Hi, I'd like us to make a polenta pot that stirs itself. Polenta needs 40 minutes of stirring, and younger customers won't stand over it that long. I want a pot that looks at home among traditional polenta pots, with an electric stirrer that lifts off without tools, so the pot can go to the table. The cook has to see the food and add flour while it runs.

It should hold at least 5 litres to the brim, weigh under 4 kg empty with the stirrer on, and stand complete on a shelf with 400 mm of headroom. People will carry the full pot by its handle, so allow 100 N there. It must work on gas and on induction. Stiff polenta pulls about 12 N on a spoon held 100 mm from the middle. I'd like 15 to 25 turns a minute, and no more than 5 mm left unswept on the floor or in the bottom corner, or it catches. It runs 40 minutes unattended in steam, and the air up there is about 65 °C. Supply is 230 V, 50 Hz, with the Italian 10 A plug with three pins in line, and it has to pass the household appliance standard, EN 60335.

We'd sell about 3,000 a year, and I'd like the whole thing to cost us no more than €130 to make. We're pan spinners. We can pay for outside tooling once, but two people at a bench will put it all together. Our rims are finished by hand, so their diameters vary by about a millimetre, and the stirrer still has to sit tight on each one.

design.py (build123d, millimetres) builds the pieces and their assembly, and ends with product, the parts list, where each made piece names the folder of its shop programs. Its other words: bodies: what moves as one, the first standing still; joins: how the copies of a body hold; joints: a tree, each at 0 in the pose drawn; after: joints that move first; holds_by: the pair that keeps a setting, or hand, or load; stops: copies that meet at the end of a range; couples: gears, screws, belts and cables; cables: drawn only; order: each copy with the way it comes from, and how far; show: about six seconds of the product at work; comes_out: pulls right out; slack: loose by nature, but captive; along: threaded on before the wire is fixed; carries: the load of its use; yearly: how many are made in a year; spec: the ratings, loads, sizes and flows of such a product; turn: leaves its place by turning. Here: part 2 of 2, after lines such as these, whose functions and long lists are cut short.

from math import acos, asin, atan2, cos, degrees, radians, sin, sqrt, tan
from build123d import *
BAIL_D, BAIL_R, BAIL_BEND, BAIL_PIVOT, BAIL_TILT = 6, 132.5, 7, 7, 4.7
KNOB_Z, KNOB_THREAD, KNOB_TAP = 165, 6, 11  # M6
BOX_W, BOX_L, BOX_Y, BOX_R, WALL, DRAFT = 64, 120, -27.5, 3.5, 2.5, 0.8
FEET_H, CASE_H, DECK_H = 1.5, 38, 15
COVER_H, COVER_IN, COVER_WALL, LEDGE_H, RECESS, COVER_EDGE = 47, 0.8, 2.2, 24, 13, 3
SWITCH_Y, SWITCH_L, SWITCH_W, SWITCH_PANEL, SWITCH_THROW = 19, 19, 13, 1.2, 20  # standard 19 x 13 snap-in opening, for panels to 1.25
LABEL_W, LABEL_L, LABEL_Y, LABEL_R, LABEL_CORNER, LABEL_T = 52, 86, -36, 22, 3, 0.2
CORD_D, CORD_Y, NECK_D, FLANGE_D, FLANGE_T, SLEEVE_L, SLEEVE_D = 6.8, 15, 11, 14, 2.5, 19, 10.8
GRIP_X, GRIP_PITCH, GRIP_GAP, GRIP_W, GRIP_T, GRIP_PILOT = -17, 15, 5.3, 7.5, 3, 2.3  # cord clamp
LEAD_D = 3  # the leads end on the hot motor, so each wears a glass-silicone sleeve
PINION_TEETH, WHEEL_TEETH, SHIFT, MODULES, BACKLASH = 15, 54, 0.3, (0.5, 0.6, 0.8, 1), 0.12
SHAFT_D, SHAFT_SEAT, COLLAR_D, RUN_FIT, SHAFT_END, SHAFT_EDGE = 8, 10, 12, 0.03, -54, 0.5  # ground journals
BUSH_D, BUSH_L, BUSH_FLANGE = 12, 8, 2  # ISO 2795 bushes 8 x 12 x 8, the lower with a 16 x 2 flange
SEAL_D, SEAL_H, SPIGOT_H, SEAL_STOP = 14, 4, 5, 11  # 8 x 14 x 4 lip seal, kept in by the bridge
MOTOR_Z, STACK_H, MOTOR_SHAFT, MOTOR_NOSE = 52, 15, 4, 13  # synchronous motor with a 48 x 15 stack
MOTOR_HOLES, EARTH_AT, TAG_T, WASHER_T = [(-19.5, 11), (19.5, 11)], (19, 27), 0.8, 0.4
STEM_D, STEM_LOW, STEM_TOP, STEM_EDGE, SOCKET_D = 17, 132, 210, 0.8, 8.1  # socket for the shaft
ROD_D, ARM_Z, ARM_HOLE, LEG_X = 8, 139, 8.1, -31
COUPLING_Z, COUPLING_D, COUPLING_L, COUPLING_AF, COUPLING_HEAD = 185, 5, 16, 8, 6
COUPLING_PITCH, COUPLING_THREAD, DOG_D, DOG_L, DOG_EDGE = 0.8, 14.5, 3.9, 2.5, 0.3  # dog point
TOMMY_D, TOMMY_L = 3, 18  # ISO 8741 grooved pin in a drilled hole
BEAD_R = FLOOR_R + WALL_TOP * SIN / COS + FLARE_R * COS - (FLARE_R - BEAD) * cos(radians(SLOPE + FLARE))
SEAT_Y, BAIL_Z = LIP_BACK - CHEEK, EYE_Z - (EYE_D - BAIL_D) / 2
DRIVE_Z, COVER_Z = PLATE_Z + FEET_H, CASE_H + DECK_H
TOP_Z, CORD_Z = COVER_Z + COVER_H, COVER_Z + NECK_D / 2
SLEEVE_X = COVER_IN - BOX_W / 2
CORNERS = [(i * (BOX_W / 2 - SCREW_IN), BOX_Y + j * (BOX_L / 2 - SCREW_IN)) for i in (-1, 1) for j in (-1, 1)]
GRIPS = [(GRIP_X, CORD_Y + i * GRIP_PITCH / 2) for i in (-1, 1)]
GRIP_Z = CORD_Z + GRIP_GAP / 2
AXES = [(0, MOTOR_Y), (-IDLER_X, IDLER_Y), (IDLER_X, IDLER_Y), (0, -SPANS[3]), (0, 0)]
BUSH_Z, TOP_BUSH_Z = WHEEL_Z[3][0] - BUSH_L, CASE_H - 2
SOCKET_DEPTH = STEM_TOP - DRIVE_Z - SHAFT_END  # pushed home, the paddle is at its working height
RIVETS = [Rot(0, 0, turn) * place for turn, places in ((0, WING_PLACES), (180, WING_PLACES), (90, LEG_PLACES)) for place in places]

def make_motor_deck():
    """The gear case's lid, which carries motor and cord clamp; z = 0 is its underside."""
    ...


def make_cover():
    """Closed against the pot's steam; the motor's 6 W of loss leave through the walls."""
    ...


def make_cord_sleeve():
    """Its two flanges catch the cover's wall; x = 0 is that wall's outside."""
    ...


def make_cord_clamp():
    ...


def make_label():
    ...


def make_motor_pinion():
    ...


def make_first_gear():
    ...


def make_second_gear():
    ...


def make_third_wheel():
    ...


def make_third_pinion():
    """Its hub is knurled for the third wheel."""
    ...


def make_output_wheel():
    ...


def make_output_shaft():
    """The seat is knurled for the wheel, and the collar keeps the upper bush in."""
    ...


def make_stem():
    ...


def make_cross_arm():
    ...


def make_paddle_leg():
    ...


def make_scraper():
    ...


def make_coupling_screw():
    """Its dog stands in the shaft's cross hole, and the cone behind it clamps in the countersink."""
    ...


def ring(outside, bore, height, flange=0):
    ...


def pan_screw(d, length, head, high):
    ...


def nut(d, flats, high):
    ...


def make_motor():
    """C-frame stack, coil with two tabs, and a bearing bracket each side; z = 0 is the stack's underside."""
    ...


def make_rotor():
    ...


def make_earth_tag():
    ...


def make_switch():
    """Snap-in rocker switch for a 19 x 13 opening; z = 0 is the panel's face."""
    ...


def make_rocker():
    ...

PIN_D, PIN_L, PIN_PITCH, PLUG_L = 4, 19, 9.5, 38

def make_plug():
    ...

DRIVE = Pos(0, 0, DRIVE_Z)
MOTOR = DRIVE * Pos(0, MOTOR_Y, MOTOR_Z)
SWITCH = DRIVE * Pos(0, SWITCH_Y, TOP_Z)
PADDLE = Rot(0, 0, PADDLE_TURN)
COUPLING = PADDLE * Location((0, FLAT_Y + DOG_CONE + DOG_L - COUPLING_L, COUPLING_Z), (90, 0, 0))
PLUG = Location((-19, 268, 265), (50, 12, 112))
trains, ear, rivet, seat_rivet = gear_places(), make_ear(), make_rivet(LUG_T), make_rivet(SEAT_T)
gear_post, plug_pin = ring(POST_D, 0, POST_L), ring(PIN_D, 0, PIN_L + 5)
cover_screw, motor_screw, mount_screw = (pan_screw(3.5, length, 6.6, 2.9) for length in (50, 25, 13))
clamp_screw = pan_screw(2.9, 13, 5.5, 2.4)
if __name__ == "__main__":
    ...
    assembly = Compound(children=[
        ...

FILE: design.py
        DRIVE * Pos(0, 0, -SPIGOT_H) * ring(SEAL_D, SHAFT_D - RUN_FIT, SEAL_H),  # Shaft seal-1
        DRIVE * Pos(0, 0, BUSH_Z) * ring(BUSH_D, SHAFT_D, BUSH_L, BUSH_D + 2 * BUSH_FLANGE),  # Lower bush-1
        DRIVE * Pos(0, 0, TOP_BUSH_Z) * ring(BUSH_D, SHAFT_D, BUSH_L),  # Upper bush-1

        *[DRIVE * Pos(x, y, WALL) * gear_post for x, y in AXES[1:4]],  # Gear post
        trains[0] * make_motor_pinion(),  # Motor pinion-1
        trains[1] * make_first_gear(),  # First gear-1
        trains[2] * make_second_gear(),  # Second gear-1
        trains[3] * make_third_wheel(),  # Third wheel-1
        trains[3] * make_third_pinion(),  # Third pinion-1
        trains[4] * make_output_wheel(),  # Output wheel-1
        DRIVE * PADDLE * make_output_shaft(),  # Output shaft-1
        DRIVE * Pos(0, 0, CASE_H) * make_motor_deck(),  # Motor deck-1
        MOTOR * make_motor(),  # Motor-1
        MOTOR * make_rotor(),  # Rotor-1
        *[MOTOR * Pos(x, y, STACK_H) * motor_screw for x, y in MOTOR_HOLES],  # Motor screw
        MOTOR * Pos(*EARTH_AT, STACK_H) * make_earth_tag(),  # Earth tag-1
        MOTOR * Pos(*EARTH_AT, STACK_H + TAG_T) * ring(6, 3.2, WASHER_T),  # Earth washer-1
        MOTOR * Pos(*EARTH_AT, STACK_H + TAG_T + WASHER_T) * pan_screw(3, 6, 5.6, 2.4),  # Earth screw-1
        DRIVE * Pos(GRIP_X, CORD_Y, GRIP_Z) * make_cord_clamp(),  # Cord clamp-1
        *[DRIVE * Pos(x, y, GRIP_Z + GRIP_T) * clamp_screw for x, y in GRIPS],  # Clamp screw
        DRIVE * Pos(SLEEVE_X, CORD_Y, CORD_Z) * make_cord_sleeve(),  # Cord sleeve-1
        DRIVE * Pos(0, 0, COVER_Z) * make_cover(),  # Cover-1
        *[DRIVE * Pos(x, y, COVER_Z + LEDGE_H) * cover_screw for x, y in CORNERS],  # Cover screw
        SWITCH * make_switch(),  # Switch-1
        SWITCH * make_rocker(),  # Rocker-1
        DRIVE * Pos(0, LABEL_Y, TOP_Z) * make_label(),  # Label-1
        PLUG * make_plug(),  # Plug-1
        *[PLUG * Pos(i * PIN_PITCH, 0, -PIN_L) * plug_pin for i in (-1, 0, 1)],  # Plug pin
        PADDLE * make_stem(),  # Stem-1
        PADDLE * Pos(0, 0, ARM_Z) * make_cross_arm(),  # Cross arm-1
        PADDLE * Pos(LEG_X, 0, ARM_Z) * make_paddle_leg(),  # Paddle leg-1
        PADDLE * make_scraper(),  # Scraper-1
        COUPLING * make_coupling_screw(),  # Coupling screw-1
        COUPLING * Location((-COUPLING_AF / 2, 0, COUPLING_HEAD / 2), (0, 90, 0)) * ring(TOMMY_D, 0, TOMMY_L),  # Tommy pin-1
        PADDLE * Location((0, -STEM_D / 2, COUPLING_Z), (90, 0, 0)) * nut(COUPLING_D, 8, 4.7),  # Lock nut-1
    ])


def made(folder, material, finish, **more):
    return {"folder": folder, "material": material, "finish": finish, **more}


def copies(name, count):
    return [f"{name}-{k + 1}" for k in range(count)]


def put(names, way=(0, 0, 1), travel=60):
    return {"put": names if isinstance(names, list) else [names], "from": list(way), "travel": travel}


def run(d, finish, *points, end="stirrer"):
    bodies = ["stirrer"] * (len(points) - 1) + [end]
    return {"d": d, "finish": finish, "through": [[body, at, way] for body, (at, way) in zip(bodies, points)]}


def hinge(name, on, at, axis=(0, 0, 1), **more):
    return {"name": name, "type": "hinge", "on": on, "moves": name, "at": list(at), "axis": list(axis), **more}


def hank(y, left, right, low, high):
    """One turn of the cord on its holder."""
    mid, half = (left + right) / 2, low + 0.42 * (high - low)
    return [((0, y, high), (-1, 0, 0)), ((left, y, half), (0, 0, -1)), ((mid, y, low), (1, 0, 0)), ((right, y, half), (0, 0, 1))]


def place(location, x, y, z):
    return tuple((location * Pos(x, y, z)).position)


def spare(*points):
    """A lead's spare length, laid in the housing."""
    return [(place(DRIVE, *at), way) for at, way in points]


# As in citrus presses: it starts either way within the train's backlash, and turns back at a jam
MOTOR_UNIT = "two-pole permanent-magnet synchronous motor 230 V, input 10 W, 0.014 N m at 3000 rpm, class F, with thermal protector"
SWITCH_UNIT = "snap-in rocker switch 250 V 6 A T105"
PLUG_UNIT = "mains plug type L 250 V 10 A, moulded on silicone-rubber cord H05SS-F 3 x 0.75 mm2, 180 C"
EAST, WEST, NORTH, SOUTH, RISE, FALL = (1, 0, 0), (-1, 0, 0), (0, 1, 0), (0, -1, 0), (0, 0, 1), (0, 0, -1)
PLUG_WAY = tuple(-Plane(PLUG).z_dir)
CORD_END = place(DRIVE, GRIP_X + 8, CORD_Y, CORD_Z)
# The switch is wired with the cover off, and the earth lead is the last to come taut if the cord slips
LIVE_LOOP = spare(((13, 20, 44), EAST), ((23, 19, 54), RISE), ((11, 19, 64), WEST))
COIL_LOOP = spare(((11, 12, 70), (1, -1, 0)), ((22, 5, 82), RISE), ((18, -6, 94), (-1, -1, 0)))
NEUTRAL_LOOP = spare(((2, 9, 71), RISE), ((-4, -1, 90), SOUTH))
EARTH_LOOP = spare(((15, 13, 64), EAST), ((25, 13, 54), FALL), ((13, 13, 44), WEST), ((1, 8, 54), RISE), ((10, 3, 64), EAST))
ARM_WAY, SCREW_WAY = place(PADDLE, *WEST), place(PADDLE, 0, -1, 0)
LIFT, UNHOOK, TIP, SLACKEN, BACK_OFF, RATIO = 320, 4, 1.5, 1980, 1440, WHEEL_TEETH / PINION_TEETH
OFF_POT = {"knob": SLACKEN, "lift.turn": TIP, "lift.slide": LIFT}
TRAIN = ["motor", "first", "second", "third", "shaft"]
MESHES = [["First gear-1", "Motor pinion-1"], ["Second gear-1", "First gear-1"], ["Third wheel-1", "Second gear-1"], ["Output wheel-1", "Third pinion-1"]]

product = {
    "name": "Copper polenta pot with electric stirrer",
    "yearly": 3000,
    "pieces": {
        # After brazing, at the bench: pickled, base restruck in the disc's die, rim closed, wall hammered over a stake, then polished
        "Pot": made("pot", "copper", "copper", set=True),
        "Rim wire": made("rim_wire", "mild steel S235", "zinc steel"),
        "Induction disc": made("induction_disc", "stainless steel 430", "stainless steel"),
        "Ear": made("ear", "structural steel S355", "zinc steel"),
        "Clamp seat": made("clamp_seat", "mild steel S235", "zinc steel"),
        "Bail": made("bail", "structural steel S355", "zinc steel"),  # bright-drawn rod, yield 520 MPa
        "Bridge": made("bridge", "aluminium A380", "aluminium"),
        "Hook leg": made("hook_leg", "aluminium A380", "aluminium"),
        "Knob": made("knob", "bakelite", "black plastic"),
        "Cord holder": made("cord_holder", "stainless spring steel 301", "stainless steel"),
        "Gear case": made("gear_case", "PA6-GF30 V0", "black plastic"),
        "Motor deck": made("motor_deck", "PA6-GF30 V0", "black plastic"),
        "Cover": made("cover", "PC-ABS V0", "#f0200f plastic"),
        "Cord sleeve": made("cord_sleeve", "TPE", "black rubber"),
        "Cord clamp": made("cord_clamp", "PA6-GF30 V0", "black plastic"),
        "Label": made("label", "PET", "#e9e2cf plastic"),  # its print warns against sour food in the pot
        "Motor pinion": made("motor_pinion", "brass C360", "brass"),
        "First gear": made("first_gear", "acetal (POM)", "white plastic"),
        "Second gear": made("second_gear", "PA6-GF30", "#d9d0b4 plastic"),
        "Third wheel": made("third_wheel", "steel C45", "blackened steel"),
        "Third pinion": made("third_pinion", "phosphor bronze", "bronze"),
        "Output wheel": made("output_wheel", "steel C45", "blackened steel"),
        "Output shaft": made("output_shaft", "stainless steel 303", "stainless steel"),
        "Stem": made("stem", "stainless steel 304", "stainless steel", threads=[{"male": False, "d": COUPLING_D, "pitch": COUPLING_PITCH, "from": [0, -STEM_D / 2, COUPLING_Z], "to": [0, -SOCKET_D / 2, COUPLING_Z]}]),
        "Cross arm": made("cross_arm", "stainless steel 304", "stainless steel"),
        "Paddle leg": made("paddle_leg", "stainless steel 304", "stainless steel"),
        "Scraper": made("scraper", "stainless steel 304", "stainless steel"),
        "Coupling screw": made("coupling_screw", "stainless steel 303", "stainless steel", threads=[{"male": True, "d": COUPLING_D, "pitch": COUPLING_PITCH, "from": [0, 0, COUPLING_THREAD - COUPLING_L], "to": [0, 0, DOG_L - COUPLING_L]}]),
        "Rivet": {"bought": "RIVET 5x3", "material": "copper", "finish": "copper"},
        "Seat rivet": {"bought": "RIVET 5x4", "material": "copper", "finish": "copper"},
        "Hook screw": {"bought": "ISO4762 M4x16", "material": "stainless steel 304", "finish": "stainless steel"},
        "Hook washer": {"bought": "ISO7089 M4", "material": "stainless steel 304", "finish": "stainless steel"},
        "Hook nut": {"bought": "ISO10511 M4", "material": "stainless steel 304", "finish": "stainless steel"},
        "Lock nut": {"bought": "ISO4032 M5", "material": "stainless steel 304", "finish": "stainless steel"},
        "Tommy pin": {"bought": "grooved pin ISO 8741 3x18", "material": "stainless steel 303", "finish": "stainless steel", "grams": 1},
        "Stud": {"bought": "ISO4017 M6x20"},
        "Gear post": {"bought": "ISO2338 5x35"},
        "Mount screw": {"bought": "TAPPING 3.5x13", "material": "stainless steel 304", "finish": "stainless steel"},
        "Motor screw": {"bought": "TAPPING 3.5x25"},
        "Cover screw": {"bought": "TAPPING 3.5x50"},

        "Clamp screw": {"bought": "TAPPING 2.9x13"},

        "Earth screw": {"bought": "ISO7045 M3x6"},
        "Earth washer": {"bought": "serrated lock washer DIN 6798 M3", "material": "spring steel", "finish": "zinc steel", "grams": 0.06},
        "Earth tag": {"bought": "crimp ring terminal M3", "material": "brass C260", "finish": "brass", "grams": 0.3},
        "Shaft seal": {"bought": "shaft seal ring 8x14x4 NBR", "material": "rubber NBR", "finish": "black rubber", "grams": 0.5},
        "Lower bush": {"bought": "oiled bronze flanged bush ISO 2795 8x12x8", "material": "sintered bronze", "finish": "bronze", "grams": 4.5},
        "Upper bush": {"bought": "oiled bronze bush ISO 2795 8x12x8", "material": "sintered bronze", "finish": "bronze", "grams": 3.3},
        "Motor": {"bought": MOTOR_UNIT, "finish": "steel", "grams": 280, "threads": [{"male": False, "d": 3, "pitch": 0.5, "from": [*EARTH_AT, STACK_H], "to": [*EARTH_AT, STACK_H - 8]}]},
        "Rotor": {"bought": MOTOR_UNIT, "finish": "steel", "grams": 45},
        "Switch": {"bought": SWITCH_UNIT, "material": "PA6", "finish": "black plastic", "grams": 4},
        "Rocker": {"bought": SWITCH_UNIT, "material": "PA6", "finish": "black plastic", "grams": 1},
        "Plug": {"bought": PLUG_UNIT, "material": "PVC", "finish": "black plastic", "grams": 18},
        "Plug pin": {"bought": PLUG_UNIT, "material": "brass C360", "finish": "nickel", "grams": 2},
    },
    "bodies": {
        "frame": ["Pot-1"],
        "bail": ["Bail-1"],
        "stirrer": ["Bridge-1", "Hook leg-1", *copies("Hook screw", 2), *copies("Hook washer", 2), *copies("Hook nut", 2), "Cord holder-1", "Gear case-1", *copies("Mount screw", 4),
                    "Shaft seal-1", "Lower bush-1", "Upper bush-1", *copies("Gear post", 3), "Motor deck-1", "Motor-1", *copies("Motor screw", 2),
                    "Earth tag-1", "Earth washer-1", "Earth screw-1", "Cord clamp-1", *copies("Clamp screw", 2), "Cord sleeve-1", "Cover-1", *copies("Cover screw", 4),
                    "Switch-1", "Label-1"],
        "plug": ["Plug-1", *copies("Plug pin", 3)],
        "knob": ["Knob-1", "Stud-1"],
        "switch": ["Rocker-1"],
        "motor": ["Rotor-1", "Motor pinion-1"],
        "first": ["First gear-1"],
        "second": ["Second gear-1"],
        "third": ["Third wheel-1", "Third pinion-1"],
        "shaft": ["Output wheel-1", "Output shaft-1"],
        "paddle": ["Stem-1", "Cross arm-1", "Paddle leg-1", "Scraper-1"],
        "coupling": ["Coupling screw-1", "Tommy pin-1", "Lock nut-1"],  # the nut is slackened first, then turns with its screw
    },
    "joins": [
        ["Pot-1", "Rim wire-1", "crimp"],
        ["Induction disc-1", "Pot-1", "solder"],  # silver brazed by induction
        ["Knob-1", "Stud-1", "overmould"],
        ["Cord holder-1", "Bridge-1", "glue"],  # heat-resistant retaining compound
        # Seal, bushes and posts are also shut in: by the bridge, the wheel, the collar and the deck
        *[[name, "Gear case-1", "press"] for name in ("Shaft seal-1", "Lower bush-1", *copies("Gear post", 3))],
        ["Upper bush-1", "Motor deck-1", "press"],
        ["Motor pinion-1", "Rotor-1", "press"],
        ["Third wheel-1", "Third pinion-1", "press"],
        ["Output wheel-1", "Output shaft-1", "press"],
        ["Switch-1", "Cover-1", "snap"],
        ["Label-1", "Cover-1", "glue"],
        ["Tommy pin-1", "Coupling screw-1", "press"],
        *[["Cross arm-1", name, "weld"] for name in ("Stem-1", "Paddle leg-1", "Scraper-1")],  # TIG
        ["Paddle leg-1", "Scraper-1", "weld"],
    ],
    "joints": [
        # With the knob slack, the stirrer is tipped toward its hook, which frees the claw, and lifted out; the hand's way is drawn as a turn and a slide
        {"name": "lift", "type": "turn-slide", "on": "frame", "moves": "stirrer", "at": [0, -BEAD_R, 0], "axis": list(RISE), "about": list(EAST), "range": {"turn": [0, TIP], "slide": [0, LIFT]},
         "comes_out": True, "after": {"knob": SLACKEN, "lift.turn": TIP}, "holds_by": "hand"},
        {"name": "knob", "type": "screw", "on": "stirrer", "moves": "knob", "at": [0, SEAT_Y, KNOB_Z], "axis": list(NORTH), "pitch": 1, "range": [0, 360 * KNOB_TAP],
         "comes_out": True, "holds_by": ["Knob-1", "Clamp seat-1"]},
        # The plug hangs free on its cord
        {"name": "plug", "type": "ball", "on": "stirrer", "moves": "plug", "at": place(PLUG, 0, 0, PLUG_L), "axis": PLUG_WAY, "slack": True},
        hinge("bail", "frame", (0, 0, BAIL_Z), EAST, range=[0, 180 + 2 * BAIL_TILT], after=OFF_POT, holds_by="hand", slack=True),
        hinge("switch", "stirrer", place(SWITCH, 0, 0, 0), (0, -1, 0), range=[0, SWITCH_THROW], holds_by=["Rocker-1", "Switch-1"]),
        *[hinge(name, "stirrer", (*at, DRIVE_Z + CASE_H / 2)) for name, at in zip(TRAIN, AXES)],
        # The paddle locks only when pushed home; with the screw backed off, it slides down the flat for washing
        {"name": "paddle", "type": "slide", "on": "shaft", "moves": "paddle", "at": [0, 0, COUPLING_Z], "axis": list(FALL), "range": [0, SOCKET_DEPTH],
         "comes_out": True, "after": {**OFF_POT, "coupling": BACK_OFF}, "holds_by": ["Coupling screw-1", "Output shaft-1"]},
        {"name": "coupling", "type": "screw", "on": "paddle", "moves": "coupling", "at": place(PADDLE, 0, -STEM_D / 2, COUPLING_Z), "axis": SCREW_WAY, "pitch": COUPLING_PITCH,
         "range": [0, 3 * BACK_OFF], "comes_out": True, "holds_by": ["Lock nut-1", "Stem-1"]},
    ],
    "stops": [
        {"joint": "lift.turn", "at": 0, "between": ["Hook leg-1", "Pot-1"]},
        {"joint": "knob", "at": 0, "between": ["Knob-1", "Clamp seat-1"]},
        {"joint": "paddle", "at": 0, "between": ["Stem-1", "Output shaft-1"]},
        {"joint": "coupling", "at": 0, "between": ["Coupling screw-1", "Output shaft-1"]},
        {"joint": "bail", "at": 0, "between": ["Bail-1", "Pot-1"]},
        {"joint": "bail", "at": 180 + 2 * BAIL_TILT, "between": ["Bail-1", "Pot-1"]},
    ],
    "couples": [{"follows": slow, "drive": fast, "ratio": -1 / RATIO, "between": pair} for fast, slow, pair in zip(TRAIN, TRAIN[1:], MESHES)],
    # Cord; live to the switch and on to the coil; neutral; earth to the motor's frame. Push-on receptacles, which have 25 mm over the coil, are left off
    # Deck, case and the two plastic gears insulate bridge, shaft and paddle from the motor
    "cables": [
        run(CORD_D, "black rubber", (CORD_END, WEST), (place(DRIVE, SLEEVE_X - SLEEVE_L, CORD_Y, CORD_Z), WEST), ((-48, 60, 285), (0.4, 1, 0)), ((-15, 150, 284), (0.4, 1, 0.1)), ((10, 205, 300), (0.1, 1, 0.5)),
            *hank(226.5, -33, 18, 198, 310), *hank(228, -26, 11, 207, 303), ((1, 225, 290), (-0.8, 0.2, 0.4)), (place(PLUG, 0, 0, PLUG_L), PLUG_WAY), end="plug"),
        run(LEAD_D, "brown plastic", (CORD_END, EAST), *LIVE_LOOP, (place(SWITCH, -3.5, 0, -19), RISE)),
        run(LEAD_D, "brown plastic", (place(SWITCH, 3.5, 0, -19), FALL), *COIL_LOOP, (place(MOTOR, 8, 36, STACK_H + 12), FALL)),
        run(LEAD_D, "blue plastic", (CORD_END, EAST), *NEUTRAL_LOOP, (place(MOTOR, -8, 36, STACK_H + 12), FALL)),
        run(LEAD_D, "green plastic", (CORD_END, EAST), *EARTH_LOOP, (place(MOTOR, EARTH_AT[0], EARTH_AT[1] + 10, STACK_H + TAG_T), SOUTH)),
    ],
    "order": [
        {"put": ["Pot-1"]},
        put("Induction disc-1", FALL, 20),
        put("Rim wire-1", FALL, 160),
        put("Bail-1"),
        {"put": ["Ear-1"], "along": "Bail-1"},
        {"put": ["Ear-2"], "along": "Bail-1"},
        put("Clamp seat-1", NORTH),
        *[put(name, tuple(Plane(at).z_dir), 20) for name, at in zip(copies("Rivet", 4) + copies("Seat rivet", 2), RIVETS)],
        {"group": "stirrer", "steps": [
            {"put": ["Gear case-1"]},
            put("Lower bush-1"), put(copies("Gear post", 3)),
            {"group": "output", "steps": [{"put": ["Output shaft-1"]}, put("Output wheel-1", FALL, 80)]}, put("@output", travel=100),
            put("Shaft seal-1", FALL),  # over a fitting sleeve, which covers the flat and the cross hole
            {"group": "third", "steps": [{"put": ["Third pinion-1"]}, put("Third wheel-1")]}, put("@third"),
            put("Second gear-1"), put("First gear-1"),  # with food-grade grease
            {"group": "deck", "steps": [
                {"put": ["Motor deck-1"]}, put("Upper bush-1", FALL),
                {"group": "motor", "steps": [{"put": ["Motor-1", "Rotor-1"]}, put("Motor pinion-1", FALL)]}, put("@motor"),
                put(copies("Motor screw", 2)), put("Earth tag-1"), put("Earth washer-1"), put("Earth screw-1"),
                put(["Plug-1", *copies("Plug pin", 3)], NORTH), put("Cord sleeve-1"), put("Cord clamp-1"), put(copies("Clamp screw", 2)),
            ]}, put("@deck"),
            {"group": "cover", "steps": [{"put": ["Cover-1"]}, put(["Switch-1", "Rocker-1"]), put("Label-1")]}, put("@cover"),
            put(copies("Cover screw", 4)),
            {"group": "bridge", "steps": [
                {"put": ["Bridge-1"]}, put("Hook leg-1", FALL), put(copies("Hook washer", 2)), put(copies("Hook screw", 2)), put(copies("Hook nut", 2), FALL), put("Cord holder-1"),
            ]}, put("@bridge", FALL, 200),
            put(copies("Mount screw", 4), FALL),
            {"group": "paddle", "steps": [{"put": ["Stem-1"]}, put("Cross arm-1", ARM_WAY, 130), put("Paddle leg-1", ARM_WAY), put("Scraper-1", FALL, 20)]}, put("@paddle", FALL),
            {"group": "screw", "steps": [{"put": ["Coupling screw-1"]}, put("Tommy pin-1", place(PADDLE, *EAST)), put("Lock nut-1", place(PADDLE, *NORTH))]}, put("@screw", SCREW_WAY, 20),
        ]},
        {"put": ["@stirrer"], "path": [[0, -UNHOOK, 0], [0, 0, 200]]},
        {"group": "knob", "steps": [{"put": ["Stud-1"]}, put("Knob-1", NORTH)]}, put("@knob", NORTH, 30),  # the knob is moulded over its stud
    ],
    "carries": [{"on": ["Pot-1"], "newtons": 60}],
    "spec": {
        "volts": 230,
        "watts": 10,
        # The motor's pull-out torque at the paddle, and a full pot in the plane of the lying bail
        "loads": [{"joint": "shaft", "newton_metres": 2.1}, {"on": "Bail-1", "newtons": 100, "way": [0, 1, 0]}],
        "work": [{"drive": "motor", "by": "motor", "out": "shaft", "newtons": 1200, "rated": 14}],  # N mm
    },
    "show": [
        {"move": {"switch": SWITCH_THROW}, "seconds": 0.4},
        {"move": {"motor": round(540 * RATIO**4)}, "seconds": 5, "steady": True},
        {"move": {"switch": 0}, "seconds": 0.4},
    ],
}
